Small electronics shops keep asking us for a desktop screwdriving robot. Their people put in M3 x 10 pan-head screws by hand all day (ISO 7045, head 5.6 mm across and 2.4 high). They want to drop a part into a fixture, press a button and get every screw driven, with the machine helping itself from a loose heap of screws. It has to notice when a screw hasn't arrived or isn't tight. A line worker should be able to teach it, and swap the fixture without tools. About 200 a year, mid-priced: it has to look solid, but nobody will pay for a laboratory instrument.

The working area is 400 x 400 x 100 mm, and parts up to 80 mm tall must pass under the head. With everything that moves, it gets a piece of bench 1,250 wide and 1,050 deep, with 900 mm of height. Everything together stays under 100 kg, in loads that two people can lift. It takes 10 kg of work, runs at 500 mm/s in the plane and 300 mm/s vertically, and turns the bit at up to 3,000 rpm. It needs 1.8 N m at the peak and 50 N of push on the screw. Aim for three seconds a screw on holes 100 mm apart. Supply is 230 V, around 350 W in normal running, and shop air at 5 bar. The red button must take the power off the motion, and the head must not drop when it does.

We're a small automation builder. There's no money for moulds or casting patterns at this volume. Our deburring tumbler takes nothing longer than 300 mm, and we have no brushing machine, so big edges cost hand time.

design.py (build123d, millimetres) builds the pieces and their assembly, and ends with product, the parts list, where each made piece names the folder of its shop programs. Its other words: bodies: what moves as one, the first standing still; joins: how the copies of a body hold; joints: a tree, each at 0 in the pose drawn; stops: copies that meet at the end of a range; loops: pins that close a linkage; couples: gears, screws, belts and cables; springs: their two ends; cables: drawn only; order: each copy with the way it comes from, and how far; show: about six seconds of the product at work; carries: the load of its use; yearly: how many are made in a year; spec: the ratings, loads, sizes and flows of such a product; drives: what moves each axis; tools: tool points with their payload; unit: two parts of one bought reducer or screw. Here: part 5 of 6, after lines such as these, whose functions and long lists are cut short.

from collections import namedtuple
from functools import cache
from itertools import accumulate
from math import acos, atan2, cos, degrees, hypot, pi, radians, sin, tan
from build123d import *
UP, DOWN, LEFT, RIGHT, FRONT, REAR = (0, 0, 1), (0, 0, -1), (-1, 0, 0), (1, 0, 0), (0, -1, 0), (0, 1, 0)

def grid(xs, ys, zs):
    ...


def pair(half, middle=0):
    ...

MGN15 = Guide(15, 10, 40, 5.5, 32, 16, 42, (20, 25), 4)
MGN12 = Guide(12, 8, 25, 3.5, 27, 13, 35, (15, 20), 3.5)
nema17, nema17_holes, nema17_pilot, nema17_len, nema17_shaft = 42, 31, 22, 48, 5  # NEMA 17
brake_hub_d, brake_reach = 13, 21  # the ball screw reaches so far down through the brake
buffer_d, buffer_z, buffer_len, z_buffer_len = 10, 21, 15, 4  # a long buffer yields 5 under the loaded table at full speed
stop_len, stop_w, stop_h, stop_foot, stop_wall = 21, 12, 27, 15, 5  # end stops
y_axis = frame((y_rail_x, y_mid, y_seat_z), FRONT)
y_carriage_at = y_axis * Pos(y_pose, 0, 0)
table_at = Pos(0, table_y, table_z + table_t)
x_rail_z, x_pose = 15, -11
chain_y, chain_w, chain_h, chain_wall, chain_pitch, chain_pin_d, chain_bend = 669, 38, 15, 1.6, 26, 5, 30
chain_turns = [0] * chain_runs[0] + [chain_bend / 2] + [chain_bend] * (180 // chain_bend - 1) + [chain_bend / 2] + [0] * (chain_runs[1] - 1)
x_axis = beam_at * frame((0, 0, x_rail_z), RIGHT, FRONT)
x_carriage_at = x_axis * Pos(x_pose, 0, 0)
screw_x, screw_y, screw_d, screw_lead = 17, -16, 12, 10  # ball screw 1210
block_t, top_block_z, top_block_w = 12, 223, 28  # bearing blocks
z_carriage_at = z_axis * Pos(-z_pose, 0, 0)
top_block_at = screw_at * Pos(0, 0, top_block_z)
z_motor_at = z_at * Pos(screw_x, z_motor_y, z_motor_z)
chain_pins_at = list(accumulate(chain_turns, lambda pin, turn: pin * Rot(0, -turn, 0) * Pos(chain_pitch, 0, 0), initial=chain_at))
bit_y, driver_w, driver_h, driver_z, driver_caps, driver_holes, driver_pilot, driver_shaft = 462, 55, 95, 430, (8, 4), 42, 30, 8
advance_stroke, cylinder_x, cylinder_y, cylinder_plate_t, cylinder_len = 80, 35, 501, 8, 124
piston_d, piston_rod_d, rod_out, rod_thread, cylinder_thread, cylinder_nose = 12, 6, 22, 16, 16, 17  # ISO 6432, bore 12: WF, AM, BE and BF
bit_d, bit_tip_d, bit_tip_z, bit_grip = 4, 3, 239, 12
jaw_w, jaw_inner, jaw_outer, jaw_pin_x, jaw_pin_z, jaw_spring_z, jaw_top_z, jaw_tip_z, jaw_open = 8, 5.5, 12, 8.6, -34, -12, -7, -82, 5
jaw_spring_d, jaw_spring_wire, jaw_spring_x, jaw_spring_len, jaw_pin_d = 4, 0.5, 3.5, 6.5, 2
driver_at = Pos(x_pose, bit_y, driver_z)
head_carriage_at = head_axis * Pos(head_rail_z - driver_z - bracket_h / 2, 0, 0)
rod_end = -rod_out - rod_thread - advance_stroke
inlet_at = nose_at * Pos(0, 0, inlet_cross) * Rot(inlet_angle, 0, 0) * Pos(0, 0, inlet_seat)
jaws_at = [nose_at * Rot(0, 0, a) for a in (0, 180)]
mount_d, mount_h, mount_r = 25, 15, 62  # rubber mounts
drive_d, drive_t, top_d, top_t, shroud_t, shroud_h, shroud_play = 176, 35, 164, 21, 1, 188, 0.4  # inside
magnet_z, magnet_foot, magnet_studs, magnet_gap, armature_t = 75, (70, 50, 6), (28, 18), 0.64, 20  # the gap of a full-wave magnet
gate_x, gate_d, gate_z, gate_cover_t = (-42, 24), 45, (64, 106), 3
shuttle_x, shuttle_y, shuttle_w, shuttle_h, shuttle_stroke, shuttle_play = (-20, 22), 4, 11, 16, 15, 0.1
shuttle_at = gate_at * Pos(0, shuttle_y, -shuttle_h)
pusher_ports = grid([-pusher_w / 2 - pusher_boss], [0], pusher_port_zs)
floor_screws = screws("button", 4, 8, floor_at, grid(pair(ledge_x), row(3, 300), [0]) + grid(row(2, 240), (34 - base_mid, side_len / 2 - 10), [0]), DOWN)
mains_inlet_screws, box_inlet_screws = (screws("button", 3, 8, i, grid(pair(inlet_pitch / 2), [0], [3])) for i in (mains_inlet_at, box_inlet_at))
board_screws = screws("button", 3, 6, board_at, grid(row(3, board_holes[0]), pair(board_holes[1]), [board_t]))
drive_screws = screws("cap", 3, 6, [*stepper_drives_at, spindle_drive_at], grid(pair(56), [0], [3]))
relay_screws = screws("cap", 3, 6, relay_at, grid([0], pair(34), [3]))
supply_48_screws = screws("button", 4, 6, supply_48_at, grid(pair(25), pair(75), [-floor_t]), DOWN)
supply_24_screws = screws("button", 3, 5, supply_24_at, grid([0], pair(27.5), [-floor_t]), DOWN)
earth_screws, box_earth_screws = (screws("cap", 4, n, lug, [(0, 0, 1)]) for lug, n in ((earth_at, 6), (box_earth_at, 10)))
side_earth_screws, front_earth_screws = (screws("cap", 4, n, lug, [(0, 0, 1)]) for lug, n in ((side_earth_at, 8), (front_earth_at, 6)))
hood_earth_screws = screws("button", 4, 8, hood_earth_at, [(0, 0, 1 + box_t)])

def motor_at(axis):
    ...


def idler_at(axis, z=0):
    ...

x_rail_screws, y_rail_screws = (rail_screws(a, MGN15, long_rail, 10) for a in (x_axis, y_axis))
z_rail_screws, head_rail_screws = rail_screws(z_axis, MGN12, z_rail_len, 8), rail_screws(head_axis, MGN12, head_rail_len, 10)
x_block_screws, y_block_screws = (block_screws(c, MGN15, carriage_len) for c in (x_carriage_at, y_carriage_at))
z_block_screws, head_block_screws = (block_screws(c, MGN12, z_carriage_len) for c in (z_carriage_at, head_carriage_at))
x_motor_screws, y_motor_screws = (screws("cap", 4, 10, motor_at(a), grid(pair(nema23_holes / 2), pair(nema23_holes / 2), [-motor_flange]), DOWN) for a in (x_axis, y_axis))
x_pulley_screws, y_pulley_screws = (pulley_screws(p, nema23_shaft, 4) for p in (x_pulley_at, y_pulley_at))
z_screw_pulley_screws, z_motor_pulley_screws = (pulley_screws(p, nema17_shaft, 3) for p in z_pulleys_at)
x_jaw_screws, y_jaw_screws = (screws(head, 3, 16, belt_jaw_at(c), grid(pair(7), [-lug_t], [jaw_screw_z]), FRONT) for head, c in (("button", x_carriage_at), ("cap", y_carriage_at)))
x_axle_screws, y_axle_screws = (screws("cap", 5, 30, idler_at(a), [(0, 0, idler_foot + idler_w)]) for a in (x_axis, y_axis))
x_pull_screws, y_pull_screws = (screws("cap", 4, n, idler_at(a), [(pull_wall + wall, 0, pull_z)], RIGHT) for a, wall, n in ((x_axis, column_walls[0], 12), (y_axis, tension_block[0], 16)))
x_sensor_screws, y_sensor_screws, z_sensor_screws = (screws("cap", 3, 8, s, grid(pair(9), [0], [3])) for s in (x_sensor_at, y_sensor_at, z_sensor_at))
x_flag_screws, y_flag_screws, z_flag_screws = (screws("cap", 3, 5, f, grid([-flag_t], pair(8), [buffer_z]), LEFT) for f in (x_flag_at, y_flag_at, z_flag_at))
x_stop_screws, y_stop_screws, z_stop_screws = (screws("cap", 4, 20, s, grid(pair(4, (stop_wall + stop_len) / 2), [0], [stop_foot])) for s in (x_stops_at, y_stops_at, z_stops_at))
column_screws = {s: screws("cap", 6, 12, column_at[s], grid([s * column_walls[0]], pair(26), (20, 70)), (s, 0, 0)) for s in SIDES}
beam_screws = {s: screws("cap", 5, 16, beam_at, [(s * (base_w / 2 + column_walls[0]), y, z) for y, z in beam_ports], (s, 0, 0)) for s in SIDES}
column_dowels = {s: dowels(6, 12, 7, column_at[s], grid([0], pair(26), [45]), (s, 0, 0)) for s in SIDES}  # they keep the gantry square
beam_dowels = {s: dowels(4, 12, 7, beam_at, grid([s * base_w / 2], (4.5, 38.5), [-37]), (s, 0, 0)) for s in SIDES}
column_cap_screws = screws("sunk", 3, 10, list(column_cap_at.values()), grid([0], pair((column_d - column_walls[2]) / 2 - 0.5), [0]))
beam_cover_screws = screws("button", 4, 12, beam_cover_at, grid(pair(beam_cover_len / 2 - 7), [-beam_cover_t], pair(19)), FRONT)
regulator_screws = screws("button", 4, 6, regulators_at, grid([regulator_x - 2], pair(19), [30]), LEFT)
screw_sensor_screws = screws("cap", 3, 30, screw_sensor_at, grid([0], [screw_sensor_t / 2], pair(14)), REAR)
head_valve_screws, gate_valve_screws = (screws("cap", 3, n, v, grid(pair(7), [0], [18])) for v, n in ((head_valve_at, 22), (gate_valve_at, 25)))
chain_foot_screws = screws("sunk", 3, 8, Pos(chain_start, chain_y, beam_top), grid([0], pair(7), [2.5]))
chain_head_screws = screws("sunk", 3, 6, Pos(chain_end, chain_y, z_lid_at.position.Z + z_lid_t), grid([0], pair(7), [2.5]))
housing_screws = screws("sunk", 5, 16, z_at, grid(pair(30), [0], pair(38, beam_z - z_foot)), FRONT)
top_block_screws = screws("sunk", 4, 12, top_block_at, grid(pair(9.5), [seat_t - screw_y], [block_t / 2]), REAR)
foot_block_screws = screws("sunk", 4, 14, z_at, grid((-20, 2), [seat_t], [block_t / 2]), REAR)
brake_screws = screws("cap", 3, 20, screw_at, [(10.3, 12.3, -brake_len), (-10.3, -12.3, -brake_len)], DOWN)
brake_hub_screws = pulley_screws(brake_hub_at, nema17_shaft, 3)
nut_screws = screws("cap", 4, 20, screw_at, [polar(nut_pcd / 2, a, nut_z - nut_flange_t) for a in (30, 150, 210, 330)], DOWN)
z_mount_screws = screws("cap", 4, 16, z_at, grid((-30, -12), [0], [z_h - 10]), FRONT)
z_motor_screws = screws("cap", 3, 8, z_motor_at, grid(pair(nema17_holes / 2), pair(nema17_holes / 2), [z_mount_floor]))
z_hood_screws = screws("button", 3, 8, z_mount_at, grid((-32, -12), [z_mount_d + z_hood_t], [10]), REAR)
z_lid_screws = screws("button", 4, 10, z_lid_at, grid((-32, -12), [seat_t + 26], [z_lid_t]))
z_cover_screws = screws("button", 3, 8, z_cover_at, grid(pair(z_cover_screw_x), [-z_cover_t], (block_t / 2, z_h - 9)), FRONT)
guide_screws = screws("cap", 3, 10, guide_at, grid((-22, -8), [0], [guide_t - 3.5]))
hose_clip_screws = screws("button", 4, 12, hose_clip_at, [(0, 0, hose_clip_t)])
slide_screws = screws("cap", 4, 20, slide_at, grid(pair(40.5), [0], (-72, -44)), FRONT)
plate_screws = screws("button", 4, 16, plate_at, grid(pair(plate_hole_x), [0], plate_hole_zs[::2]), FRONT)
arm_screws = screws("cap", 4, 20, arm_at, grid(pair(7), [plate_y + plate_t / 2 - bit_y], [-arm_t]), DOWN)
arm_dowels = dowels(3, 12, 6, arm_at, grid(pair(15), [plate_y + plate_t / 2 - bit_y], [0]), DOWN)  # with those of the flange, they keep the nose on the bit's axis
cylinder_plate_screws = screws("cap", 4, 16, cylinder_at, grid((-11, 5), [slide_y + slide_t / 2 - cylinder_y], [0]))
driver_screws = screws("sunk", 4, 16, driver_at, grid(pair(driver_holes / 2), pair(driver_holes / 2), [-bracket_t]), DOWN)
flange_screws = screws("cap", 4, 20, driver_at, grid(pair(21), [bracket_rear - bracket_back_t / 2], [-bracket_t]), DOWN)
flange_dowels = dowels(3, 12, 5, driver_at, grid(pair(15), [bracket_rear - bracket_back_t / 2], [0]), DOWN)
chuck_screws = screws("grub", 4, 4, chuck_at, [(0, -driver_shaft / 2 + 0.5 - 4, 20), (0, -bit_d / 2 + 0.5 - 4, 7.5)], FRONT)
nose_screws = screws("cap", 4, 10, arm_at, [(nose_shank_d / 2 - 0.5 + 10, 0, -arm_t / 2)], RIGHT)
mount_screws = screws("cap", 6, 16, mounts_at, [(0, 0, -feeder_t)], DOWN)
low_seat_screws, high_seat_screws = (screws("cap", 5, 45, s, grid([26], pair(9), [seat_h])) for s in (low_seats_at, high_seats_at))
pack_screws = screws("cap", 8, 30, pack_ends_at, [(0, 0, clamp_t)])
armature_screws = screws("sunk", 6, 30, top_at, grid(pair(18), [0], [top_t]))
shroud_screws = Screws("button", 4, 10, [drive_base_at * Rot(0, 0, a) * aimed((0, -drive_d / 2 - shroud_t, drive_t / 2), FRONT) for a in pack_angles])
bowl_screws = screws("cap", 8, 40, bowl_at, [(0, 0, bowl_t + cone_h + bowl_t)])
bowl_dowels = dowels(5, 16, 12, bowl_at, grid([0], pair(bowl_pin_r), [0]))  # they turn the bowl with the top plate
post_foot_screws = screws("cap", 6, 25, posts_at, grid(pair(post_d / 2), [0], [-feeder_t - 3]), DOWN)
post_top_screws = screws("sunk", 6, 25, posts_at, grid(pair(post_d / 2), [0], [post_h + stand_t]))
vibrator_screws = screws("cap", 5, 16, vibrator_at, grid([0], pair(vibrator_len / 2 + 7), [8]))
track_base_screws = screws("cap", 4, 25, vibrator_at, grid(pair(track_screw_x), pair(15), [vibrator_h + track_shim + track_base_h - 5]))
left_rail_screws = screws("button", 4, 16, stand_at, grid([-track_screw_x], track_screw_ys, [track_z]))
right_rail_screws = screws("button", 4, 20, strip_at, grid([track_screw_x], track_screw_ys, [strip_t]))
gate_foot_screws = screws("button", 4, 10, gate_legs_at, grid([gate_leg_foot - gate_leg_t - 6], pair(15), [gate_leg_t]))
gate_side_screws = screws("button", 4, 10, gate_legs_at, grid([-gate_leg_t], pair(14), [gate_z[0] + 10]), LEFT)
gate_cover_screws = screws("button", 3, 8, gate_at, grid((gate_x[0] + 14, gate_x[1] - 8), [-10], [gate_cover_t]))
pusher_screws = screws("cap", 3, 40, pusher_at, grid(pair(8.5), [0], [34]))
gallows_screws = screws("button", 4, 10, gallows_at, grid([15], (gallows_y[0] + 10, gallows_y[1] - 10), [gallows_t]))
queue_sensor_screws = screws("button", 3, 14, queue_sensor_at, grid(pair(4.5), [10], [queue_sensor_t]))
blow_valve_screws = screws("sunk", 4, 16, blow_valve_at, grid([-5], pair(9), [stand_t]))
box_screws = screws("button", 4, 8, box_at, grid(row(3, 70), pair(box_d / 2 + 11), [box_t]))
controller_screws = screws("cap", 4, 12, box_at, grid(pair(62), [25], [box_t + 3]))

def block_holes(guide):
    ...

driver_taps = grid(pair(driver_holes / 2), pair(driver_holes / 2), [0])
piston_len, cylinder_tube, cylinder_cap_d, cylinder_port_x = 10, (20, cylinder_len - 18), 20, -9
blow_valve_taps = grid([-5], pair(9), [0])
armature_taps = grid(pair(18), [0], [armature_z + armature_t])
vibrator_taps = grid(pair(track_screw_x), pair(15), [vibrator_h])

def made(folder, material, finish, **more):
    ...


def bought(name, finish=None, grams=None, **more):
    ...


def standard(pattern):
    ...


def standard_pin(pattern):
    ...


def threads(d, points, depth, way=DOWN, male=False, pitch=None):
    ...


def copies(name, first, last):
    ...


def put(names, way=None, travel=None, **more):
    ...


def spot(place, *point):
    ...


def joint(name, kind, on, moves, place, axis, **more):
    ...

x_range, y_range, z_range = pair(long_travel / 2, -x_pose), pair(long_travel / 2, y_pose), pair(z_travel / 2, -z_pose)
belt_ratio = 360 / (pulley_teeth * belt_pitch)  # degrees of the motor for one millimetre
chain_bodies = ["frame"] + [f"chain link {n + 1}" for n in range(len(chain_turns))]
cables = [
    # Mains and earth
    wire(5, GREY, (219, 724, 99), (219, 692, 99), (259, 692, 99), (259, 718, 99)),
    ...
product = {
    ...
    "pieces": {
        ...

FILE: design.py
        "Beam": made("beam", "aluminium 6063-T6", "#d9dbe2 paint"),
        "X rail": bought("MGN15 linear guide with light preload, rail 500 long with two MGN15C blocks", "steel", 530),
        "X rail screw": standard(x_rail_screws),
        "X block": bought("MGN15 linear guide with light preload, rail 500 long with two MGN15C blocks", "steel", 59, threads=threads(3, block_holes(MGN15), MGN15.depth)),
        "X stop screw": standard(x_stop_screws),
        "X sensor screw": standard(x_sensor_screws),
        "X pulley screw": standard(x_pulley_screws),
        "X motor screw": standard(x_motor_screws),
        "X idler screw": standard(x_axle_screws),
        "X carriage": made("x_carriage", "aluminium 6061-T6", "aluminium"),
        "X jaw screw": standard(x_jaw_screws),
        "X flag screw": standard(x_flag_screws),
        "X block screw": standard(x_block_screws),
        "Beam dowel": standard_pin(beam_dowels[1]),
        "Left column": made("left_column", "aluminium 6063-T6", "#d9dbe2 paint"),
        "Left beam screw": standard(beam_screws[-1]),
        "Right column": made("right_column", "aluminium 6063-T6", "#d9dbe2 paint"),
        "Right beam screw": standard(beam_screws[1]),
        "X tension screw": standard(x_pull_screws),
        "Left column screw": standard(column_screws[-1]),
        "Right column screw": standard(column_screws[1]),
        "Column dowel": standard_pin(column_dowels[1]),
        "Column grommet": bought("rubber grommet for a 10 mm hole", "black rubber", 1, material="rubber"),
        "Valve grommet": bought("rubber grommet for a 8 mm hole", "black rubber", 1, material="rubber"),
        "Window liner": bought("oval rubber grommet 26 x 38", "black rubber", 3, material="rubber"),
        "Left column cap": made("left_column_cap", "aluminium 5052-H32", "#b4b6bc paint"),
        "Right column cap": made("right_column_cap", "aluminium 5052-H32", "#b4b6bc paint"),
        "Column cap screw": standard(column_cap_screws),
        "Beam cover": made("beam_cover", "aluminium 6063-T6", "#d9dbe2 paint"),
        "Beam cover screw": standard(beam_cover_screws),
        "Z housing": made("z_housing", "aluminium 6063-T6", "#d9dbe2 paint"),
        "Z housing screw": standard(housing_screws),
        "Housing grommet": bought("rubber grommet for a 8 mm hole", "black rubber", 1, material="rubber"),
        "Z rail": bought("MGN12 linear guide, rail 175 long with two MGN12C blocks", "steel", 114),
        "Z rail screw": standard(z_rail_screws),
        "Z block": bought("MGN12 linear guide, rail 175 long with two MGN12C blocks", "steel", 34, threads=threads(3, block_holes(MGN12), MGN12.depth)),
        "Z stop screw": standard(z_stop_screws),
        "Z buffer": bought("polyurethane buffer 10 x 4, 90 Shore A, with M4 stud", "black rubber", 1.5, material="rubber", threads=threads(4, [(0, 0, buffer_z)], stop_wall, RIGHT, male=True)),
        "Z sensor screw": standard(z_sensor_screws),
        "Z carriage": made("z_carriage", "aluminium 6061-T6", "aluminium"),
        "Z flag screw": standard(z_flag_screws),
        "Ball screw": bought("ball screw 1210 with flanged nut and machined ends", "steel", 190, threads=threads(8, [(0, 0, top_block_z + block_t + 4.5)], 4.5, male=True, pitch=1)),
        "Ball nut": bought("ball screw 1210 with flanged nut and machined ends", "steel", 130),
        "Ball nut screw": standard(nut_screws),
        "Z block screw": standard(z_block_screws),
        "Top bearing block": made("top_bearing_block", "aluminium 6061-T6", "aluminium"),
        "Top bearing outer ring": bought("flanged ball bearing F688ZZ", "steel", 2.6),
        "Top bearing inner ring": bought("flanged ball bearing F688ZZ", "steel", 1.4),
        "Screw spacer": bought("spacer ring 8 x 10.5 x 2", "steel", 0.6),

        "Top block screw": standard(top_block_screws),
        "Screw shim": bought("shim ring 8 x 10.5 x 0.5", "steel", 0.2),
        "Screw locknut": bought("ISO4035 M8x1"),
        "Foot bearing outer ring": bought("BEARING 688"),
        "Foot bearing inner ring": bought("BEARING 688"),
        "Foot bearing block": made("foot_bearing_block", "aluminium 6061-T6", "aluminium"),
        "Foot block screw": standard(foot_block_screws),
        "Z brake": bought("flat 24 V spring brake 0.12 N m, 39 x 15, with hub for a 5 mm shaft", "#222222 paint", 80),
        "Brake hub": bought("flat 24 V spring brake 0.12 N m, 39 x 15, with hub for a 5 mm shaft", "steel", 15, threads=threads(3, [(0, -brake_hub_d / 2, 3)], 4, REAR)),
        "Brake screw": standard(brake_screws),
        "Brake hub screw": standard(brake_hub_screws),
        "Z pulley": bought("toothed pulley 2GT, 30 teeth, bore 5", "aluminium", 8, threads=threads(3, [(0, -8.5, 3)], 6, REAR)),
        "Z screw pulley screw": standard(z_screw_pulley_screws),
        "Z motor mount": made("z_motor_mount", "aluminium 6061-T6", "aluminium"),
        "Z motor": bought("NEMA 17 stepper motor 0.5 N m 2 A, 48 long, with miniature 1000-line encoder, 12 long", "#222222 paint", 405, threads=threads(3, grid(pair(nema17_holes / 2), pair(nema17_holes / 2), [0]), 5)),
        "Z rotor": bought("NEMA 17 stepper motor 0.5 N m 2 A, 48 long, with miniature 1000-line encoder, 12 long", "steel", 70),
        "Z motor screw": standard(z_motor_screws),
        "Z motor pulley screw": standard(z_motor_pulley_screws),
        "Z mount screw": standard(z_mount_screws),
        "Z belt": bought("toothed belt 2GT, 6 wide, 152 long", "black rubber", 2, material="rubber"),
        "Z motor hood": made("z_motor_hood", "aluminium 5052-H32", "#b4b6bc paint"),
        "Z hood screw": standard(z_hood_screws),
        "Hood grommet": bought("rubber grommet for a 20 mm hole", "black rubber", 1, material="rubber"),
        "Z lid": made("z_lid", "stainless steel 304", "stainless steel"),
        "Z lid screw": standard(z_lid_screws),
        "Z cover": made("z_cover", "aluminium 5052-H32", "#d9dbe2 paint"),
        "Z cover screw": standard(z_cover_screws),
        "Hose guide": made("hose_guide", "aluminium 6061-T6", "aluminium"),
        "Hose guide screw": standard(guide_screws),
        "Hose clip": bought("screw-on stand-off clip for a 10 mm hose", "white plastic", 2, material="PA6"),
        "Hose clip screw": standard(hose_clip_screws),
        "Chain lower run": bought("drag chain 15 x 38, pitch 26: twelve links and the fixed end", "black plastic", 80, material="PA6"),
        "Chain foot screw": standard(chain_foot_screws),
        "Chain link": bought("drag chain 15 x 38, pitch 26: link", "black plastic", 4.5, material="PA6"),
        "Chain end": bought("drag chain 15 x 38, pitch 26: moving end", "black plastic", 4, material="PA6"),
        "Chain head screw": standard(chain_head_screws),
        "Slide plate": made("slide_plate", "aluminium 6061-T6", "aluminium"),
        "Head plate": made("head_plate", "aluminium 6061-T6", "aluminium"),
        "Head plate screw": standard(plate_screws),
        "Head rail": bought("MGN12 linear guide, rail 225 long with two MGN12C blocks", "steel", 146),
        "Head rail screw": standard(head_rail_screws),
        "Head block": bought("MGN12 linear guide, rail 225 long with two MGN12C blocks", "steel", 34, threads=threads(3, block_holes(MGN12), MGN12.depth)),
        "Driver carriage": made("driver_carriage", "aluminium 6061-T6", "#2b2b30 anodised aluminium"),
        "Head block screw": standard(head_block_screws),
        "Driver flange dowel": standard_pin(flange_dowels),
        "Driver flange": made("driver_flange", "aluminium 6061-T6", "aluminium"),
        "Driver flange screw": standard(flange_screws),
        "Driver body": bought("servo screwdriver motor 48 V 200 W, 1.9 N m peak, with encoder", "#c99a5e paint", 620),
        "Driver front cap": bought("servo screwdriver motor 48 V 200 W, 1.9 N m peak, with encoder", "#18181a paint", 70, threads=threads(4, driver_taps, 7.5, UP)),
        "Driver rear cap": bought("servo screwdriver motor 48 V 200 W, 1.9 N m peak, with encoder", "#18181a paint", 60),
        "Driver shaft": bought("servo screwdriver motor 48 V 200 W, 1.9 N m peak, with encoder", "steel", 250),
        "Driver screw": standard(driver_screws),
        "Bit chuck": made("bit_chuck", "steel C45", "blackened steel"),
        "Bit": bought("screwdriver bit PH1, 4 mm shank with flat, 164 long", "blackened steel", 14),
        "Chuck screw": standard(chuck_screws),
        "Cylinder plate": made("cylinder_plate", "aluminium 6061-T6", "aluminium"),
        "Cylinder": bought("air cylinder ISO 6432, bore 12, stroke 80, with cushion rings and two reed switches", "stainless steel", 95,
                           threads=threads(cylinder_thread, [(0, 0, 0)], cylinder_nose, male=True, pitch=1.5) + threads(5, grid([cylinder_port_x], [0], (10, cylinder_len - 6)), 3.5, RIGHT)),
        "Piston rod": bought("air cylinder ISO 6432, bore 12, stroke 80, with cushion rings and two reed switches", "stainless steel", 35, threads=threads(piston_rod_d, [(0, 0, rod_end)], rod_thread, UP, male=True)),
        "Cylinder nut": bought("ISO4035 M16x1.5"),
        "Rod nut": bought("ISO4035 M6"),
        "Flow valve": bought("flow control elbow M5 for 4 mm tube", "black plastic", 7, threads=threads(5, [(0, 0, 0)], 3, male=True)),
        "Cylinder plate screw": standard(cylinder_plate_screws),
        "Nose": made("nose", "stainless steel 420", "stainless steel"),
        "Inlet tube": made("inlet_tube", "stainless steel 303", "stainless steel"),
        "Hose clamp": bought("mini hose clamp 10 to 12, 7 wide", "zinc steel", 3),
        "Jaw spring": made("jaw_spring", "spring steel", "blackened steel"),
        "Jaw": made("jaw", "tool steel O1", "blackened steel"),
        "Jaw pin": bought("slotted spring pin ISO 8752 2 x 12", "steel", 0.2),
        "Nose arm dowel": standard_pin(arm_dowels),
        "Nose arm": made("nose_arm", "aluminium 6061-T6", "aluminium"),
        "Nose screw": standard(nose_screws),
        "Nose arm screw": standard(arm_screws),
        "Slide screw": standard(slide_screws),
        "Regulator body": bought("pressure regulator G1/8 with gauge and bracket", "#b9bab4 paint", 110),
        "Regulator knob": bought("pressure regulator G1/8 with gauge and bracket", "black plastic", 30),
        "Regulator gauge": bought("pressure regulator G1/8 with gauge and bracket", "black plastic", 25),
        "Regulator bezel": bought("pressure regulator G1/8 with gauge and bracket", "chrome", 8),
        "Filter body": bought("filter regulator G1/8, 40 micron, with gauge, bracket and a tee at its outlet", "#b9bab4 paint", 110),
        "Filter knob": bought("filter regulator G1/8, 40 micron, with gauge, bracket and a tee at its outlet", "black plastic", 30),
        "Filter gauge": bought("filter regulator G1/8, 40 micron, with gauge, bracket and a tee at its outlet", "black plastic", 25),
        "Filter bezel": bought("filter regulator G1/8, 40 micron, with gauge, bracket and a tee at its outlet", "chrome", 8),
        "Filter bowl": bought("filter regulator G1/8, 40 micron, with gauge, bracket and a tee at its outlet", "clear", 25),
        "Regulator screw": standard(regulator_screws),
        "Valve": bought("5/2 solenoid valve M5, 24 V 3 W", "aluminium", 80),
        "Valve coil": bought("5/2 solenoid valve M5, 24 V 3 W", "black plastic", 45),
        "Head valve screw": standard(head_valve_screws),
        "Screw sensor": bought("inductive ring sensor for a 10 mm hose, 24 V NPN", "black plastic", 30),
        "Screw sensor screw": standard(screw_sensor_screws),
        "Sensor grommet": bought("rubber grommet for a 8 mm hole", "black rubber", 1, material="rubber"),
        "Floor": made("floor", "steel DC01", "zinc steel"),
        "Standoff": bought("STANDOFF M3x8"),
        "Controller board": made("controller_board", "FR4", "#1d6b3a plastic"),
        "Board screw": standard(board_screws),
        "Stepper drive": bought("microstepping drive 48 V 4.2 A with encoder input and a ready contact for 1 A", "#202226 paint", 230),
        "Spindle drive": bought("servo drive 48 V 15 A peak with torque control", "#202226 paint", 330),
        "Drive screw": standard(drive_screws),
        "Stop relay": bought("mini contactor 230 V 9 A, three poles and a mirror contact, coil 24 V DC 1.2 W", "#404858 plastic", 170),
        "Relay screw": standard(relay_screws),
        "Motor supply": bought("switching power supply 230 V to 48 V 350 W", "aluminium", 760, threads=threads(4, grid(pair(25), pair(75), [0]), 5.5, UP)),
        "Motor supply screw": standard(supply_48_screws),
        "Logic supply": bought("switching power supply 230 V to 24 V 75 W", "aluminium", 300, threads=threads(3, grid([0], pair(27.5), [0]), 4.5, UP)),
        "Logic supply screw": standard(supply_24_screws),
        "Earth screw": standard(earth_screws),
        "Side earth screw": standard(side_earth_screws),
        "Front earth screw": standard(front_earth_screws),
        "Floor screw": standard(floor_screws),
        "Pendant": bought("teach pendant with display and 35 keys, 5 V", "#141416 plastic", 300),
        "Pendant keys": bought("teach pendant with display and 35 keys, 5 V", "#9fbfe8 plastic", 15),
        "Pendant screen": bought("teach pendant with display and 35 keys, 5 V", "#2a2e30 plastic", 25),
        "Pendant plug": bought("D-sub plug DE-9, moulded on the coiled lead", "black plastic", 20),
        "Feeder plate": made("feeder_plate", "aluminium 6061-T6", "#2e2e34 paint"),
        "Feeder foot": bought("levelling foot 44 mm with M8 stud", "black rubber", 60, material="steel", threads=threads(8, [(0, 0, 67)], 37, male=True)),
        "Box tray": made("box_tray", "stainless steel 304", "chrome"),
        "Bowl controller": bought("two-channel variable-frequency vibratory feeder controller 230 V 3 A, 40 to 140 Hz, with fuse and 24 V enable input", "aluminium", 450),
        "Bowl controller screw": standard(controller_screws),
        "Box earth screw": standard(box_earth_screws),
        "Box hood": made("box_hood", "stainless steel 304", "chrome"),
        "Hood earth screw": standard(hood_earth_screws),
        "Box inlet screw": standard(box_inlet_screws),
        "Feeder switch": bought("rocker switch KCD1, two-pole, 250 V 6 A", "black plastic", 4, material="PA6"),
        "Round plug": bought("circular connector GX12, socket and plug, 250 V", "chrome", 20, threads=threads(12, [(0, 0, 0)], 12, male=True, pitch=0.75)),
        "Plug nut": bought("panel nut M12x0.75", "steel", 1.1, threads=threads(12, [(0, 0, 2.5)], 2.5, pitch=0.75)),
        "Display": bought("panel display, four digits", "#b5c8ee plastic", 25, material="ABS"),
        "Display window": bought("panel display, four digits", "#2a1414 plastic", 2),
        "Rate knob": bought("potentiometer 10 k with metal knob", "chrome", 15, threads=threads(8, [(0, 0, 0)], 12, male=True, pitch=0.75)),
        "Knob nut": bought("panel nut M8x0.75", "steel", 0.9, threads=threads(8, [(0, 0, 2)], 2, pitch=0.75)),
        "Box screw": standard(box_screws),
        "Drive base": made("drive_base", "cast iron", "#55585c paint", threads=threads(6, grid(pair(magnet_studs[0]), pair(magnet_studs[1]), [drive_t]), 12)),
        "Rubber mount": bought("rubber mount 25 x 15, M6 stud and M6 nut", "black rubber", 20, threads=threads(6, [(0, 0, mount_h)], 10, UP, male=True) + threads(6, [(0, 0, 0)], 7.5, UP)),
        "Jack stud": bought("ROD M6x50"),
        "Jack nut": bought("ISO4032 M6"),
        "Magnet": bought("full-wave AC electromagnet 230 V 120 VA with armature", "#1c7a6c paint", 1300),
        "Spring seat": made("spring_seat", "mild steel S235", "blackened steel"),
        "Low seat screw": standard(low_seat_screws),
        "Top plate": made("top_plate", "aluminium 6061-T6", "aluminium"),
        "Bowl dowel": standard_pin(bowl_dowels),
        "High seat screw": standard(high_seat_screws),
        "Armature": bought("laminated armature 52 x 32 x 20", "steel", 250, threads=threads(6, armature_taps, 12)),
        "Armature screw": standard(armature_screws),
        "Spring leaf": made("spring_leaf", "spring steel", "blackened steel"),
        "Spring shim": made("spring_shim", "stainless steel 304", "stainless steel"),
        "Spring clamp": made("spring_clamp", "mild steel S235", "blackened steel"),
        "Pack screw": standard(pack_screws),
        "Mount screw": standard(mount_screws),
        "Drive shroud": made("drive_shroud", "stainless steel 304", "chrome"),
        "Shroud screw": standard(shroud_screws),
        "Shroud nut": bought("thin nut M12x1.5, tack-welded in", "stainless steel", 1.9, material="stainless steel 304", threads=threads(12, [(0, 0, 3)], 3, pitch=1.5)),
        "Bowl floor": made("bowl_floor", "stainless steel 304", "#0c5f45 paint"),
        "Bowl hub": made("bowl_hub", "stainless steel 304", "stainless steel"),
        "Bowl cone": made("bowl_cone", "stainless steel 304", "#0c5f45 paint"),
        "Bowl wall a": made("bowl_wall_a", "stainless steel 304", "#0c5f45 paint"),
        "Bowl wall b": made("bowl_wall_b", "stainless steel 304", "#0c5f45 paint"),
        "Bowl wall c": made("bowl_wall_c", "stainless steel 304", "#0c5f45 paint"),
        "Bowl ramp a": made("bowl_ramp_a", "stainless steel 304", "#0c5f45 paint"),
        "Bowl wall d": made("bowl_wall_d", "stainless steel 304", "#0c5f45 paint"),
        "Bowl ramp b": made("bowl_ramp_b", "stainless steel 304", "#0c5f45 paint"),
        "Bowl wall e": made("bowl_wall_e", "stainless steel 304", "#0c5f45 paint"),
        "Bowl ramp c": made("bowl_ramp_c", "stainless steel 304", "#0c5f45 paint"),
        "Bowl wall f": made("bowl_wall_f", "stainless steel 304", "#0c5f45 paint"),
        "Bowl ramp d": made("bowl_ramp_d", "stainless steel 304", "#0c5f45 paint"),
        "Bowl wall g": made("bowl_wall_g", "stainless steel 304", "#0c5f45 paint"),
        "Bowl ramp e": made("bowl_ramp_e", "stainless steel 304", "#0c5f45 paint"),
        "Bowl wall h": made("bowl_wall_h", "stainless steel 304", "#0c5f45 paint"),
        "Bowl ramp f": made("bowl_ramp_f", "stainless steel 304", "#0c5f45 paint"),
        "Bowl wall i": made("bowl_wall_i", "stainless steel 304", "#0c5f45 paint"),
        "Bowl ramp g": made("bowl_ramp_g", "stainless steel 304", "#0c5f45 paint"),
        "Inner outlet rail": made("inner_outlet_rail", "stainless steel 304", "stainless steel"),
        "Outer outlet rail": made("outer_outlet_rail", "stainless steel 304", "stainless steel"),
        "Apron": made("apron", "stainless steel 304", "stainless steel"),
        "Wiper": made("wiper", "stainless steel 304", "stainless steel"),
        "Return blade": made("return_blade", "stainless steel 304", "#0c5f45 paint"),
        "Bowl band": made("bowl_band", "stainless steel 304", "#0b5fd0 paint", inside="#0c5f45 paint"),
        "Chute": made("chute", "stainless steel 304", "#0c5f45 paint"),
        "Selector": made("selector", "stainless steel 304", "stainless steel"),
        "Bowl screw": standard(bowl_screws),
        "Stand plate": made("stand_plate", "aluminium 6061-T6", "aluminium"),
        "Post": made("post", "aluminium 6063-T6", "aluminium"),
        "Post top screw": standard(post_top_screws),
        "Escapement valve screw": standard(gate_valve_screws),
        "Blow valve": bought("2/2 solenoid valve G1/8, brass, 24 V 5 W, with a tee at its inlet", "brass", 200, threads=threads(4, blow_valve_taps, 7.5)),
        "Blow valve coil": bought("2/2 solenoid valve G1/8, brass, 24 V 5 W, with a tee at its inlet", "black plastic", 70),
        "Blow valve screw": standard(blow_valve_screws),
        "Linear vibrator": bought("linear vibratory feeder drive 230 V 20 VA", "#3c3e40 paint", 1500, threads=threads(4, vibrator_taps, 9)),
        "Vibrator screw": standard(vibrator_screws),
        "Track shim": bought("shim ring 4.3 x 9, from a set of 0.1 to 2 thick", "steel", 0.4),
        "Track base": made("track_base", "aluminium 6061-T6", "#55585c anodised aluminium"),
        "Track base screw": standard(track_base_screws),
        "Track rail": made("track_rail", "stainless steel 304", "stainless steel"),
        "Left rail screw": standard(left_rail_screws),
        "Strip spacer": made("strip_spacer", "stainless steel 303", "stainless steel"),
        "Hold-down strip": made("hold_down_strip", "stainless steel 304", "stainless steel"),
        "Right rail screw": standard(right_rail_screws),
        "Escapement leg": made("escapement_leg", "stainless steel 304", "stainless steel"),
        "Escapement foot screw": standard(gate_foot_screws),
        "Escapement housing": made("escapement_housing", "aluminium 6061-T6", "aluminium"),
        "Spout": made("spout", "stainless steel 303", "stainless steel"),
        "Blast elbow": bought("flow control elbow M5 for 4 mm tube", "white plastic", 7, threads=threads(5, [(0, 0, 0)], 3, male=True)),
        "Shuttle": made("shuttle", "tool steel O1", "steel"),
        "Shuttle nut": bought("ISO4032 M4"),
        "Pusher": bought("free-mount air cylinder, bore 10, stroke 15", "aluminium", 45, threads=threads(5, pusher_ports, 3.5, RIGHT)),
        "Pusher rod": bought("free-mount air cylinder, bore 10, stroke 15", "stainless steel", 6, threads=threads(4, [(0, 0, gate_x[0] - shuttle_x[0] + 5)], 12, male=True)),
        "Pusher screw": standard(pusher_screws),
        "Pusher flow valve": bought("flow control elbow M5 for 4 mm tube", "white plastic", 7, threads=threads(5, [(0, 0, 0)], 3, male=True)),
        "Escapement cover": made("escapement_cover", "stainless steel 304", "stainless steel"),
        "Escapement cover screw": standard(gate_cover_screws),
        "Escapement side screw": standard(gate_side_screws),
        "Sensor bracket": made("sensor_bracket", "stainless steel 304", "chrome"),
        "Sensor bracket screw": standard(gallows_screws),
        "Queue sensor": bought("optical sensor with background suppression and a spot of 1 mm, 24 V NPN", "#e8a93a plastic", 15),
        "Queue sensor screw": standard(queue_sensor_screws),
        "Post washer": bought("thick washer DIN 7349 for M6, 17 x 3", "zinc steel", 4.6),
        "Post foot screw": standard(post_foot_screws),
    },
    "bodies": {
        "frame": ["Left side-1"],
        "table": ["Y block-1", "Y block-2", "Y carriage-1", "Belt jaw-1", "Y jaw screw-1", "Y jaw screw-2", "Home flag-1", "Y flag screw-1", "Y flag screw-2", *copies("Y block screw", 1, 8), *copies("Bushing", 1, 4), "Table-1", *copies("Table screw", 1, 4), *copies("Bushing screw", 1, 16), *copies("Edge block", 1, 8), *copies("Edge screw", 1, 16), "Fixture-1", *copies("Locating pin", 1, 6)],
        "y rotor": ["Axis rotor-1", "Axis pulley-1", "Y pulley screw-1"],
        "y idler": ["Idler wheel-1", "Idler bearing outer ring-1", "Idler bearing outer ring-2"],
        "carriage": ["X block-1", "X block-2", "X carriage-1", "Belt jaw-2", "X jaw screw-1", "X jaw screw-2", "Home flag-2", "X flag screw-1", "X flag screw-2", *copies("X block screw", 1, 8), "Z housing-1", *copies("Z housing screw", 1, 4), "Housing grommet-1", "Housing grommet-2", "Z rail-1", *copies("Z rail screw", 1, 7), "End stop-5", "End stop-6", *copies("Z stop screw", 1, 4), "Z buffer-1", "Z buffer-2", "Home sensor-3", "Z sensor screw-1", "Z sensor screw-2", "Top bearing block-1", "Top bearing outer ring-1", "Top bearing outer ring-2", "Top block screw-1", "Top block screw-2", "Foot bearing outer ring-1", "Foot bearing block-1", "Foot block screw-1", "Foot block screw-2", "Z brake-1", "Brake screw-1", "Brake screw-2", "Z motor mount-1", "Z motor-1", *copies("Z motor screw", 1, 4), "Z mount screw-1", "Z mount screw-2", "Z belt-1", "Z motor hood-1", "Z hood screw-1", "Z hood screw-2", "Hood grommet-1", "Z lid-1", *copies("Clinch nut M3", 3, 8), "Z lid screw-1", "Z lid screw-2", "Z cover-1", *copies("Z cover screw", 1, 4), "Hose guide-1", "Hose guide screw-1", "Hose guide screw-2", "Hose clip-1", "Hose clip screw-1", "Chain end-1", "Chain head screw-1", "Chain head screw-2"],
        "x rotor": ["Axis rotor-2", "Axis pulley-2", "X pulley screw-1"],
        "x idler": ["Idler wheel-2", "Idler bearing outer ring-3", "Idler bearing outer ring-4"],
        "slide": ["Z block-1", "Z block-2", "Z carriage-1", "Home flag-3", "Z flag screw-1", "Z flag screw-2", "Ball nut-1", *copies("Ball nut screw", 1, 4), *copies("Z block screw", 1, 8), "Slide plate-1", "Head plate-1", *copies("Head plate screw", 1, 6), "Head rail-1", *copies("Head rail screw", 1, 9), "Cylinder plate-1", "Cylinder-1", "Cylinder nut-1", "Flow valve-1", "Flow valve-2", "Cylinder plate screw-1", "Cylinder plate screw-2", "Nose-1", "Inlet tube-1", "Hose clamp-1", "Nose arm dowel-1", "Nose arm dowel-2", "Jaw spring-1", "Jaw spring-2", "Jaw pin-1", "Jaw pin-2", "Nose arm-1", "Nose screw-1", "Nose arm screw-1", "Nose arm screw-2", *copies("Slide screw", 1, 4)],
        "z screw": ["Ball screw-1", "Top bearing inner ring-1", "Screw spacer-1", "Top bearing inner ring-2", "Screw shim-1", "Screw locknut-1", "Foot bearing inner ring-1", "Z pulley-1", "Z screw pulley screw-1", "Brake hub-1", "Brake hub screw-1"],
        "z rotor": ["Z rotor-1", "Z pulley-2", "Z motor pulley screw-1"],
        "driver": ["Head block-1", "Head block-2", "Driver carriage-1", *copies("Head block screw", 1, 8), "Driver flange-1", "Driver flange screw-1", "Driver flange screw-2", "Driver body-1", "Driver front cap-1", "Driver rear cap-1", *copies("Driver screw", 1, 4), "Piston rod-1", "Rod nut-1", "Driver flange dowel-1", "Driver flange dowel-2"],
        "spindle": ["Driver shaft-1", "Bit chuck-1", "Bit-1", "Chuck screw-1", "Chuck screw-2"],
        "right jaw": ["Jaw-1"],
        "left jaw": ["Jaw-2"],
        "shuttle": ["Shuttle-1", "Shuttle nut-1", "Pusher rod-1"],
        **{body: [f"Chain link-{n}"] for n, body in enumerate(chain_bodies[1:], 1)},
    },
    # Set screws, the belts' tension screws, the nuts of the ball screw and of the cylinder, and all screws of the feeder, which shakes, are put in with medium thread-locker.
    # The inlet tube is soldered in with tin-silver, whose heat leaves the nose hard.
    "joins": [
        ["Idler bearing outer ring-1", "Idler wheel-1", "press"],
        ["Idler bearing outer ring-2", "Idler wheel-1", "press"], ["Keypad frame-1", "Front panel-1", "glue"], ["Mains switch-1", "Front panel-1", "snap"],
        ["Clinch nut M4-1", "Rear panel-1", "press"], ["Clinch nut M4-2", "Rear panel-1", "press"], ["Clinch nut M4-3", "Rear panel-1", "press"],
        ["Clinch nut M4-4", "Rear panel-1", "press"], ["Clinch nut M3-1", "Rear panel-1", "press"], ["Clinch nut M3-2", "Rear panel-1", "press"], ["Locating pin-1", "Fixture-1", "glue"],
        ["Locating pin-2", "Fixture-1", "glue"], ["Locating pin-3", "Fixture-1", "glue"], ["Locating pin-4", "Fixture-1", "glue"], ["Locating pin-5", "Fixture-1", "glue"],
        ["Locating pin-6", "Fixture-1", "glue"], ["Fixture-1", "Table-1", "rests"],
        ["Idler bearing outer ring-3", "Idler wheel-2", "press"], ["Idler bearing outer ring-4", "Idler wheel-2", "press"],
        ["Top bearing outer ring-1", "Top bearing block-1", "press"], ["Top bearing outer ring-2", "Top bearing block-1", "press"],
        ["Foot bearing inner ring-1", "Ball screw-1", "press"], ["Clinch nut M3-3", "Z lid-1", "press"], ["Clinch nut M3-4", "Z lid-1", "press"], ["Clinch nut M3-5", "Z lid-1", "press"],
        ["Clinch nut M3-6", "Z lid-1", "press"], ["Clinch nut M3-7", "Z lid-1", "press"], ["Clinch nut M3-8", "Z lid-1", "press"], ["Inlet tube-1", "Nose-1", "solder"],
        ["Jaw pin-1", "Nose-1", "press"], ["Jaw pin-2", "Nose-1", "press"], ["Clinch nut M3-9", "Floor-1", "press"], ["Clinch nut M3-10", "Floor-1", "press"],
        ["Clinch nut M3-11", "Floor-1", "press"], ["Clinch nut M3-12", "Floor-1", "press"], ["Clinch nut M3-13", "Floor-1", "press"], ["Clinch nut M3-14", "Floor-1", "press"],
        ["Clinch nut M3-15", "Floor-1", "press"], ["Clinch nut M3-16", "Floor-1", "press"], ["Clinch nut M3-17", "Floor-1", "press"], ["Clinch nut M3-18", "Floor-1", "press"],
        ["Clinch nut M4-5", "Floor-1", "press"], ["Standoff-1", "Floor-1", "press"], ["Standoff-2", "Floor-1", "press"], ["Standoff-3", "Floor-1", "press"],
        ["Standoff-4", "Floor-1", "press"], ["Standoff-5", "Floor-1", "press"], ["Standoff-6", "Floor-1", "press"], ["Pendant-1", "Deck-2", "rests"],
        ["Pendant plug-1", "Socket-1", "press"], ["Clinch nut M3-19", "Box hood-1", "press"], ["Clinch nut M3-20", "Box hood-1", "press"], ["Feeder switch-1", "Box hood-1", "snap"],
        ["Display-1", "Box hood-1", "snap"], ["Display window-1", "Display-1", "glue"], ["Bowl hub-1", "Bowl floor-1", "weld"], ["Bowl cone-1", "Bowl floor-1", "weld"],
        *([f"Bowl wall {wall}-1", "Bowl floor-1", "weld"] for wall in "abcdefghi"), ["Bowl ramp a-1", "Bowl floor-1", "weld"],
        *([f"Bowl ramp {ramp}-1", f"Bowl wall {wall}-1", "weld"] for ramp, wall in zip("abcdefg", "cdefghi")),
        ["Inner outlet rail-1", "Bowl floor-1", "weld"], ["Outer outlet rail-1", "Bowl floor-1", "weld"], ["Apron-1", "Bowl wall h-1", "weld"], ["Wiper-1", "Bowl wall h-1", "weld"],
        ["Return blade-1", "Bowl floor-1", "weld"], ["Bowl band-1", "Bowl floor-1", "weld"], ["Chute-1", "Bowl wall i-1", "weld"], ["Selector-1", "Bowl band-1", "weld"],
        *([pin, "Top plate-1", "press"] for pin in copies("Bowl dowel", 1, 2)), *([pin, "Beam-1", "press"] for pin in copies("Beam dowel", 1, 4)),
        *([pin, "Left side-1", "press"] for pin in copies("Column dowel", 1, 2)), *([pin, "Right side-1", "press"] for pin in copies("Column dowel", 3, 4)),
        *([pin, "Head plate-1", "press"] for pin in copies("Nose arm dowel", 1, 2)), *([pin, "Driver carriage-1", "press"] for pin in copies("Driver flange dowel", 1, 2)),
        ["Hose clamp-1", "Inlet tube-1", "clamp"], ["Hose clamp-2", "Spout-1", "clamp"],
        ["Spout-1", "Escapement housing-1", "glue"], ["Shroud nut-1", "Drive shroud-1", "weld"],
    ],
    "joints": [
        joint("y", "slide", "frame", "table", y_carriage_at, REAR, range=y_range),
        joint("x", "slide", "frame", "carriage", x_carriage_at, RIGHT, range=x_range),
        joint("z", "slide", "carriage", "slide", z_carriage_at, UP, range=z_range),
        joint("advance", "slide", "slide", "driver", head_carriage_at, UP, range=[0, advance_stroke]),
        joint("spindle", "hinge", "driver", "spindle", driver_at, DOWN),
        joint("escapement", "slide", "frame", "shuttle", shuttle_at, LEFT, range=[0, shuttle_stroke]),
        joint("y motor", "hinge", "frame", "y rotor", motor_at(y_axis), UP),
        joint("y idler", "hinge", "frame", "y idler", idler_at(y_axis), UP),
        joint("x motor", "hinge", "frame", "x rotor", motor_at(x_axis), FRONT),
        joint("x idler", "hinge", "frame", "x idler", idler_at(x_axis), FRONT),
        joint("z screw", "hinge", "carriage", "z screw", top_block_at, UP),
        joint("z motor", "hinge", "carriage", "z rotor", z_motor_at, UP),
        joint("right jaw", "hinge", "slide", "right jaw", jaws_at[0] * Pos(jaw_pin_x, 0, jaw_pin_z), FRONT, range=[0, jaw_open]),
        joint("left jaw", "hinge", "slide", "left jaw", jaws_at[1] * Pos(jaw_pin_x, 0, jaw_pin_z), REAR, range=[0, jaw_open]),
        *(joint(link, "hinge", before, link, pin, FRONT, range=[-turn, chain_bend + 2 - turn], limp=True) for before, link, pin, turn in zip(chain_bodies, chain_bodies[1:], chain_pins_at, chain_turns)),
    ],
    "loops": [{"between": [chain_bodies[-1], "carriage"], "at": spot(chain_pins_at[-1]), "axis": FRONT}],
    # With the bit advanced, Z meets the work before its lower buffer: the taught depth limits it, and the air cylinder yields at 56 N.
    "stops": [
        {"joint": "y", "at": y_range[1], "between": ["Home flag-1", "Buffer-1"]}, {"joint": "y", "at": y_range[0], "between": ["Y carriage-1", "Buffer-2"]},
        {"joint": "x", "at": x_range[0], "between": ["Home flag-2", "Buffer-3"]}, {"joint": "x", "at": x_range[1], "between": ["X carriage-1", "Buffer-4"]},
        {"joint": "z", "at": z_range[1], "between": ["Home flag-3", "Z buffer-1"]}, {"joint": "z", "at": z_range[0], "between": ["Z carriage-1", "Z buffer-2"]},
        *({"joint": "advance", "at": end, "between": ["Piston rod-1", "Cylinder-1"]} for end in (0, advance_stroke)),
        *({"joint": "escapement", "at": end, "between": ["Pusher rod-1", "Pusher-1"]} for end in (0, shuttle_stroke)),
        *({"joint": name, "at": end, "between": [jaw, "Nose-1"]} for name, jaw in (("right jaw", "Jaw-1"), ("left jaw", "Jaw-2")) for end in (0, jaw_open)),
    ],
    "couples": [
        {"follows": "y motor", "drive": "y", "ratio": -belt_ratio, "between": ["Axis pulley-1", "Belt jaw-1"], "belt": "Axis belt-1"},
        {"follows": "y idler", "drive": "y motor", "between": ["Idler wheel-1", "Axis pulley-1"], "belt": "Axis belt-1"},
        {"follows": "x motor", "drive": "x", "ratio": belt_ratio, "between": ["Axis pulley-2", "Belt jaw-2"], "belt": "Axis belt-2"},
        {"follows": "x idler", "drive": "x motor", "between": ["Idler wheel-2", "Axis pulley-2"], "belt": "Axis belt-2"},
        {"follows": "z screw", "drive": "z", "ratio": -360 / screw_lead, "between": ["Ball screw-1", "Ball nut-1"], "unit": True},
        {"follows": "z motor", "drive": "z screw", "between": ["Z pulley-2", "Z pulley-1"], "belt": "Z belt-1"},
    ],
    "springs": [{"copy": f"Jaw spring-{n}", "from": ["slide", spot(jaw, jaw_spring_x, 0, jaw_spring_z)], "to": [body, spot(jaw, jaw_spring_x + jaw_spring_len, 0, jaw_spring_z)]} for n, jaw, body in zip((1, 2), jaws_at, ("right jaw", "left jaw"))],
    "drives": [
        {"joint": "y", "by": ["Axis motor-1", "Axis rotor-1"], "rated": 100, "peak": 190, "speed": 500},
        {"joint": "x", "by": ["Axis motor-2", "Axis rotor-2"], "rated": 100, "peak": 190, "speed": 500},
        {"joint": "z", "by": ["Z motor-1", "Z rotor-1"], "rated": 150, "peak": 270, "speed": 300, "brake": True},
        {"joint": "advance", "by": ["Cylinder-1", "Piston rod-1"], "rated": 48, "peak": 56, "speed": 300},
        {"joint": "spindle", "by": ["Driver body-1", "Driver shaft-1"], "rated": 0.64, "peak": 1.8, "speed": 18000},
        {"joint": "escapement", "by": ["Pusher-1", "Pusher rod-1"], "rated": 33, "peak": 39, "speed": 150},
    ],
    "tools": [{"on": "Bit-1", "at": [x_pose, bit_y, bit_tip_z], "payload_kg": 0.01}, {"on": "Table-1", "at": spot(table_at), "payload_kg": 10}],
    "carries": [{"on": ["Fixture-1"], "newtons": 100}],
    "cables": cables,
    "order": [
        put(["Left side-1"]),
        put(["Right side-1"], RIGHT, 60),
        put(["Cross bar-1"], REAR, 650),
        put(["Cross bar-2"], REAR, 650),
        put([*copies("Low bar screw", 1, 4)], DOWN, 25),
        put(["Cross bar-3"], REAR, 650),
        put(["Cross bar-4"], REAR, 650),
        put(["Earth lug-3"], UP, 20),
        put(["Side earth screw-1"], UP, 13),
        put(["Y bed-1"], UP, 60),
        put([*copies("High bar screw", 1, 8)], UP, 25),
        put(["Bed grommet-1"], UP, 12),
        put(["Y rail-1"], UP, 60),
        put([*copies("Y rail screw", 1, 13)], UP, 15),
        put(["Y block-1"], FRONT, 400),
        put(["Y block-2"], FRONT, 400),
        put(["End stop-1", "End stop-2"], UP, 30),
        put([*copies("Y stop screw", 1, 4)], UP, 25),
        put(["Buffer-1"], FRONT, 8),
        put(["Buffer-2"], REAR, 8),
        put(["Home sensor-1"], UP, 40),
        put(["Y sensor screw-1", "Y sensor screw-2"], UP, 13),
        {"group": "Y motor", "steps": [
            put(["Axis motor-1", "Axis rotor-1"]),
            put(["Axis pulley-1"], UP, 60),
            put(["Y pulley screw-1"], LEFT, 9),
        ]},
        put(["@Y motor"], DOWN, 120),
        put([*copies("Y motor screw", 1, 4)], DOWN, 15),
        {"group": "Y idler", "steps": [
            put(["Idler wheel-1"]),
            put(["Idler bearing outer ring-1", "Idler bearing inner ring-1"], UP, 30),
            put(["Idler spacer-1"], UP, 60),
            put(["Idler bearing outer ring-2", "Idler bearing inner ring-2"], UP, 30),
            put(["Idler foot-1"], DOWN, 60),
        ]},
        put(["@Y idler"], UP, 60),
        put(["Idler nut-1"], DOWN, 50),
        put(["Y idler screw-1"], UP, 40),
        put(["Tension block-1"], UP, 30),
        put(["Tension block screw-1", "Tension block screw-2"], UP, 21),
        put(["Y tension screw-1"], FRONT, 18),
        {"group": "Y carriage", "steps": [
            put(["Y carriage-1"]),
            put(["Belt jaw-1"], RIGHT, 30),
            put(["Y jaw screw-1", "Y jaw screw-2"], LEFT, 21),
            put(["Home flag-1"], REAR, 60),
            put(["Y flag screw-1", "Y flag screw-2"], REAR, 11),
        ]},
        put(["@Y carriage"], UP, 60),
        put(["Axis belt-1"], in_place="wound"),
        put([*copies("Y block screw", 1, 8)], UP, 15),
        {"group": "front panel", "steps": [
            put(["Front panel-1"]),
            put([*copies("Button", 1, 5)], (0, -0.6428, 0.766), 60),
            put([*copies("Button nut", 1, 5)], (0, 0.6428, -0.766), 22),
            put(["Stop button-1"], (0, -0.6428, 0.766), 60),
            put(["Stop nut-1"], (0, 0.6428, -0.766), 30),
            put(["Keypad frame-1", "Keypad-1"], (0, -0.6428, 0.766), 60),
            put(["Mains switch-1", "Rocker-1"], FRONT, 60),
            put(["Socket-1", "Socket-2"], FRONT, 60),
            put([*copies("Socket screw", 1, 4)], FRONT, 11),
            put(["Earth lug-4"], DOWN, 20),
            put(["Front earth screw-1"], DOWN, 11),
        ]},
        put(["@front panel"], FRONT, 60),
        put(["Nose cap-1"], LEFT, 60),
        put(["Nose cap-2"], RIGHT, 60),
        put([*copies("Left cap screw", 1, 4)], LEFT, 15),
        put([*copies("Right cap screw", 1, 4)], RIGHT, 15),
        {"group": "rear panel", "steps": [
            put(["Rear panel-1"]),
            put(["Clinch nut M4-1", "Clinch nut M4-2"], DOWN, 8),
            put(["Clinch nut M4-3", "Clinch nut M4-4"], UP, 8),
            put(["Clinch nut M3-1", "Clinch nut M3-2"], FRONT, 8),
            put(["Mains inlet-1"], REAR, 60),
            put(["Mains inlet screw-1", "Mains inlet screw-2"], REAR, 13),
            put(["Fuse holder-1"], REAR, 60),
            put(["Fuse nut-1"], FRONT, 35),
            put(["Fan-1"], FRONT, 60),
            put([*copies("Fan screw", 1, 4)], REAR, 15),
            put(["Rear earth screw-1"], REAR, 13),
            put(["Earth lug-1"], FRONT, 20),
            put(["Earth nut-1"], FRONT, 30),
        ]},
        put(["@rear panel"], REAR, 60),
        put([*copies("Rear screw", 1, 4)], REAR, 15),
        put(["Gland-1"], LEFT, 60),
        put(["Gland nut-1"], RIGHT, 35),
        put([*copies("Foot nut", 1, 4)], DOWN, 30),
        put([*copies("Robot foot", 1, 4)], DOWN, 70),
        {"group": "beam", "steps": [
            put(["Beam-1"]),
            put(["X rail-1"], FRONT, 60),
            put([*copies("X rail screw", 1, 13)], FRONT, 15),
            put(["X block-2"], LEFT, 400),
            put(["X block-1"], LEFT, 400),
            put(["End stop-3", "End stop-4"], FRONT, 30),
            put([*copies("X stop screw", 1, 4)], FRONT, 25),
            put(["Buffer-3"], RIGHT, 8),
            put(["Buffer-4"], LEFT, 8),
            put(["Home sensor-2"], FRONT, 40),
            put(["X sensor screw-1", "X sensor screw-2"], FRONT, 13),
            {"group": "X motor", "steps": [
                put(["Axis motor-2", "Axis rotor-2"]),
                put(["Axis pulley-2"], FRONT, 60),
                put(["X pulley screw-1"], DOWN, 9),
            ]},
            put(["@X motor"], REAR, 120),
            put([*copies("X motor screw", 1, 4)], REAR, 15),
            {"group": "X idler", "steps": [
                put(["Idler wheel-2"]),
                put(["Idler bearing outer ring-3", "Idler bearing inner ring-3"], FRONT, 30),
                put(["Idler spacer-2"], FRONT, 60),
                put(["Idler bearing outer ring-4", "Idler bearing inner ring-4"], FRONT, 30),
                put(["Idler foot-2"], REAR, 60),
            ]},
            put(["@X idler"], FRONT, 60),
            put(["Idler nut-2"], path=[[0, 5, 0], [40, 0, 0]]),
            put(["X idler screw-1"], FRONT, 40),
            {"group": "X carriage", "steps": [
                put(["X carriage-1"]),
                put(["Belt jaw-2"], UP, 30),
                put(["X jaw screw-1", "X jaw screw-2"], DOWN, 21),
                put(["Home flag-2"], LEFT, 60),
                put(["X flag screw-1", "X flag screw-2"], LEFT, 11),
            ]},
            put(["@X carriage"], FRONT, 60),
            put(["Axis belt-2"], in_place="wound"),
            put([*copies("X block screw", 1, 8)], FRONT, 15),
            put(["Beam dowel-1", "Beam dowel-2"], LEFT, 15),
            put(["Beam dowel-3", "Beam dowel-4"], RIGHT, 15),
            put(["Left column-1"], LEFT, 60),
            put([*copies("Left beam screw", 1, 3)], LEFT, 21),
            put(["Right column-1"], RIGHT, 60),
            put([*copies("Right beam screw", 1, 3)], RIGHT, 21),
            put(["X tension screw-1"], RIGHT, 35),
        ]},
        put(["@beam"], UP, 200),
        put(["Column dowel-1", "Column dowel-2"], path=[[50, 0, 0], [0, 25, 0], [0, 0, 100]]),
        put(["Column dowel-3", "Column dowel-4"], path=[[-50, 0, 0], [0, 25, 0], [0, 0, 100]]),
        put([*copies("Left column screw", 1, 4)], LEFT, 17),
        put([*copies("Right column screw", 1, 4)], RIGHT, 17),
        put(["Column grommet-1"], RIGHT, 12),
        put(["Valve grommet-1"], LEFT, 12),
        put(["Window liner-1"], RIGHT, 20),
        {"group": "floor", "steps": [
            put(["Floor-1"]),
            put([*copies("Clinch nut M3", 9, 16)], DOWN, 8),
            put(["Clinch nut M3-17", "Clinch nut M3-18"], DOWN, 8),
            put(["Clinch nut M4-5"], DOWN, 8),
            put([*copies("Standoff", 1, 6)], DOWN, 20),
            put(["Controller board-1"], UP, 60),
            put([*copies("Board screw", 1, 6)], UP, 11),
            put([*copies("Stepper drive", 1, 3)], UP, 60),
            put(["Spindle drive-1"], UP, 60),
            put([*copies("Drive screw", 1, 8)], UP, 11),
            put(["Stop relay-1"], UP, 60),
            put(["Relay screw-1", "Relay screw-2"], UP, 11),
            put(["Motor supply-1"], UP, 60),
            put([*copies("Motor supply screw", 1, 4)], DOWN, 11),
            put(["Logic supply-1"], UP, 60),
            put(["Logic supply screw-1", "Logic supply screw-2"], DOWN, 10),
            put(["Earth lug-2"], UP, 60),
            put(["Earth screw-1"], UP, 11),
        ]},
        put(["@floor"], DOWN, 100),
        put([*copies("Floor screw", 1, 10)], DOWN, 13),
        # All leads are plugged in from above, before the decks close the base.
        put(["Deck-1", "Deck-2"], REAR, 710),
        put([*copies("Deck screw", 1, 16)], UP, 60),
        put(["Supported rod-1", "Supported rod-2"], UP, 60),
        put([*copies("Rod screw", 1, 16)], UP, 15),
        put(["Bushing-1", "Bushing-3"], FRONT, 350),
        put(["Bushing-2", "Bushing-4"], REAR, 350),
        put(["Y cover-1"], UP, 60),
        put(["Y end plate-1"], FRONT, 60),
        put(["Y end plate-2"], REAR, 60),
        put([*copies("Y end screw", 1, 4)], FRONT, 15),
        put([*copies("Y end screw", 5, 8)], REAR, 15),
        put(["Table-1"], UP, 60),
        put([*copies("Table screw", 1, 4)], UP, 25),
        put([*copies("Bushing screw", 1, 16)], UP, 21),
        put([*copies("Edge block", 1, 8)], UP, 60),
        put([*copies("Edge screw", 1, 16)], UP, 21),
        {"group": "fixture", "steps": [
            put(["Fixture-1"]),
            put([*copies("Locating pin", 1, 6)], UP, 20),
        ]},
        put(["@fixture"], UP, 30),
        put(["Left column cap-1"], UP, 60),
        put(["Right column cap-1"], UP, 60),
        put([*copies("Column cap screw", 1, 4)], UP, 15),
        put(["Beam cover-1"], FRONT, 60),
        put([*copies("Beam cover screw", 1, 4)], FRONT, 17),
        put(["Z housing-1"], FRONT, 60),
        put([*copies("Z housing screw", 1, 4)], FRONT, 21),
        put(["Housing grommet-1", "Housing grommet-2"], REAR, 12),
        put(["Z rail-1"], FRONT, 60),
        put([*copies("Z rail screw", 1, 7)], FRONT, 13),
        put(["Z block-2"], UP, 200),
        put(["Z block-1"], UP, 200),
        put(["End stop-5", "End stop-6"], FRONT, 30),
        put([*copies("Z stop screw", 1, 4)], FRONT, 25),
        put(["Z buffer-1"], DOWN, 8),
        put(["Z buffer-2"], UP, 8),
        put(["Home sensor-3"], FRONT, 40),
        put(["Z sensor screw-1", "Z sensor screw-2"], FRONT, 13),

        {"group": "Z carriage", "steps": [
            put(["Z carriage-1"]),
            put(["Home flag-3"], UP, 60),
            put(["Z flag screw-1", "Z flag screw-2"], UP, 11),
            put(["Ball screw-1", "Ball nut-1"], DOWN, 180),
            put([*copies("Ball nut screw", 1, 4)], DOWN, 25),
        ]},
        put(["@Z carriage"], FRONT, 60),
        put([*copies("Z block screw", 1, 8)], FRONT, 15),
        {"group": "top bearings", "steps": [
            put(["Top bearing block-1"]),
            put(["Top bearing outer ring-1", "Top bearing inner ring-1"], DOWN, 30),
            put(["Screw spacer-1"], UP, 25),
            put(["Top bearing outer ring-2", "Top bearing inner ring-2"], UP, 30),
        ]},
        put(["@top bearings"], UP, 60),
        put(["Top block screw-1", "Top block screw-2"], REAR, 17),
        put(["Screw shim-1"], UP, 25),
        put(["Screw locknut-1"], UP, 25),
        put(["Foot bearing outer ring-1", "Foot bearing inner ring-1"], DOWN, 30),
        put(["Foot bearing block-1"], DOWN, 60),
        put(["Foot block screw-1", "Foot block screw-2"], REAR, 19),
        put(["Z brake-1", "Brake hub-1"], DOWN, 60),
        put(["Brake screw-1", "Brake screw-2"], DOWN, 25),
        put(["Brake hub screw-1"], FRONT, 9),
        put(["Z pulley-1"], UP, 25),
        put(["Z screw pulley screw-1"], FRONT, 9),
        {"group": "Z motor", "steps": [
            put(["Z motor mount-1"]),
            put(["Z motor-1", "Z rotor-1"], DOWN, 60),
            put([*copies("Z motor screw", 1, 4)], UP, 13),
            put(["Z pulley-2"], UP, 25),
            put(["Z motor pulley screw-1"], FRONT, 9),
        ]},
        put(["@Z motor"], UP, 110),
        put(["Z mount screw-1", "Z mount screw-2"], FRONT, 21),
        put(["Z belt-1"], in_place="wound"),
        put(["Z motor hood-1"], REAR, 60),
        put(["Z hood screw-1", "Z hood screw-2"], REAR, 13),
        put(["Hood grommet-1"], REAR, 12),
        {"group": "Z lid", "steps": [
            put(["Z lid-1"]),
            put(["Clinch nut M3-3", "Clinch nut M3-4"], REAR, 8),
            put(["Clinch nut M3-5", "Clinch nut M3-6"], DOWN, 8),
            put(["Clinch nut M3-7", "Clinch nut M3-8"], DOWN, 8),
        ]},
        put(["@Z lid"], UP, 60),
        put(["Z lid screw-1", "Z lid screw-2"], UP, 15),
        put(["Z cover-1"], FRONT, 60),
        put([*copies("Z cover screw", 1, 4)], FRONT, 13),
        put(["Hose guide-1"], UP, 60),
        put(["Hose guide screw-1", "Hose guide screw-2"], UP, 15),
        put(["Hose clip-1"], UP, 30),
        put(["Hose clip screw-1"], UP, 17),
        put(["Chain lower run-1"], UP, 60),
        put(["Chain foot screw-1", "Chain foot screw-2"], UP, 13),
        *(put([link], in_place="opened") for link in copies("Chain link", 1, len(chain_turns))),
        put(["Chain end-1"], in_place="opened"),
        put(["Chain head screw-1", "Chain head screw-2"], UP, 11),
        {"group": "head", "steps": [
            put(["Slide plate-1"]),
            put(["Head plate-1"], FRONT, 60),
            put([*copies("Head plate screw", 1, 6)], FRONT, 21),
            put(["Head rail-1"], FRONT, 60),
            put([*copies("Head rail screw", 1, 9)], FRONT, 15),
            put(["Head block-1"], DOWN, 160),
            put(["Head block-2"], DOWN, 160),
            put(["Driver carriage-1"], FRONT, 60),
            put([*copies("Head block screw", 1, 8)], FRONT, 15),
            put(["Driver flange dowel-1", "Driver flange dowel-2"], DOWN, 15),
            put(["Driver flange-1"], DOWN, 60),
            put(["Driver flange screw-1", "Driver flange screw-2"], DOWN, 25),
            put(["Driver body-1", "Driver front cap-1", "Driver rear cap-1", "Driver shaft-1"], UP, 60),
            put([*copies("Driver screw", 1, 4)], DOWN, 21),
            put(["Bit chuck-1"], DOWN, 60),
            put(["Bit-1"], DOWN, 15),
            put(["Chuck screw-1", "Chuck screw-2"], FRONT, 9),
            put(["Nose arm dowel-1", "Nose arm dowel-2"], DOWN, 15),
            {"group": "nose", "steps": [
                put(["Nose-1"]),
                put(["Inlet tube-1"], (0, -0.309, 0.9511), 60),
                put(["Hose clamp-1"], list(Plane(inlet_at).z_dir), 12),
                put(["Jaw spring-1"], RIGHT, 15),
                put(["Jaw spring-2"], LEFT, 15),
                put(["Jaw-1"], RIGHT, 20),
                put(["Jaw-2"], LEFT, 20),
                put(["Jaw pin-1", "Jaw pin-2"], REAR, 20),
                put(["Nose arm-1"], UP, 60),
                put(["Nose screw-1"], RIGHT, 15),
            ]},
            put(["@nose"], DOWN, 130),
            put(["Nose arm screw-1", "Nose arm screw-2"], DOWN, 25),
        ]},
        put(["@head"], FRONT, 150),
        put([*copies("Slide screw", 1, 4)], FRONT, 25),
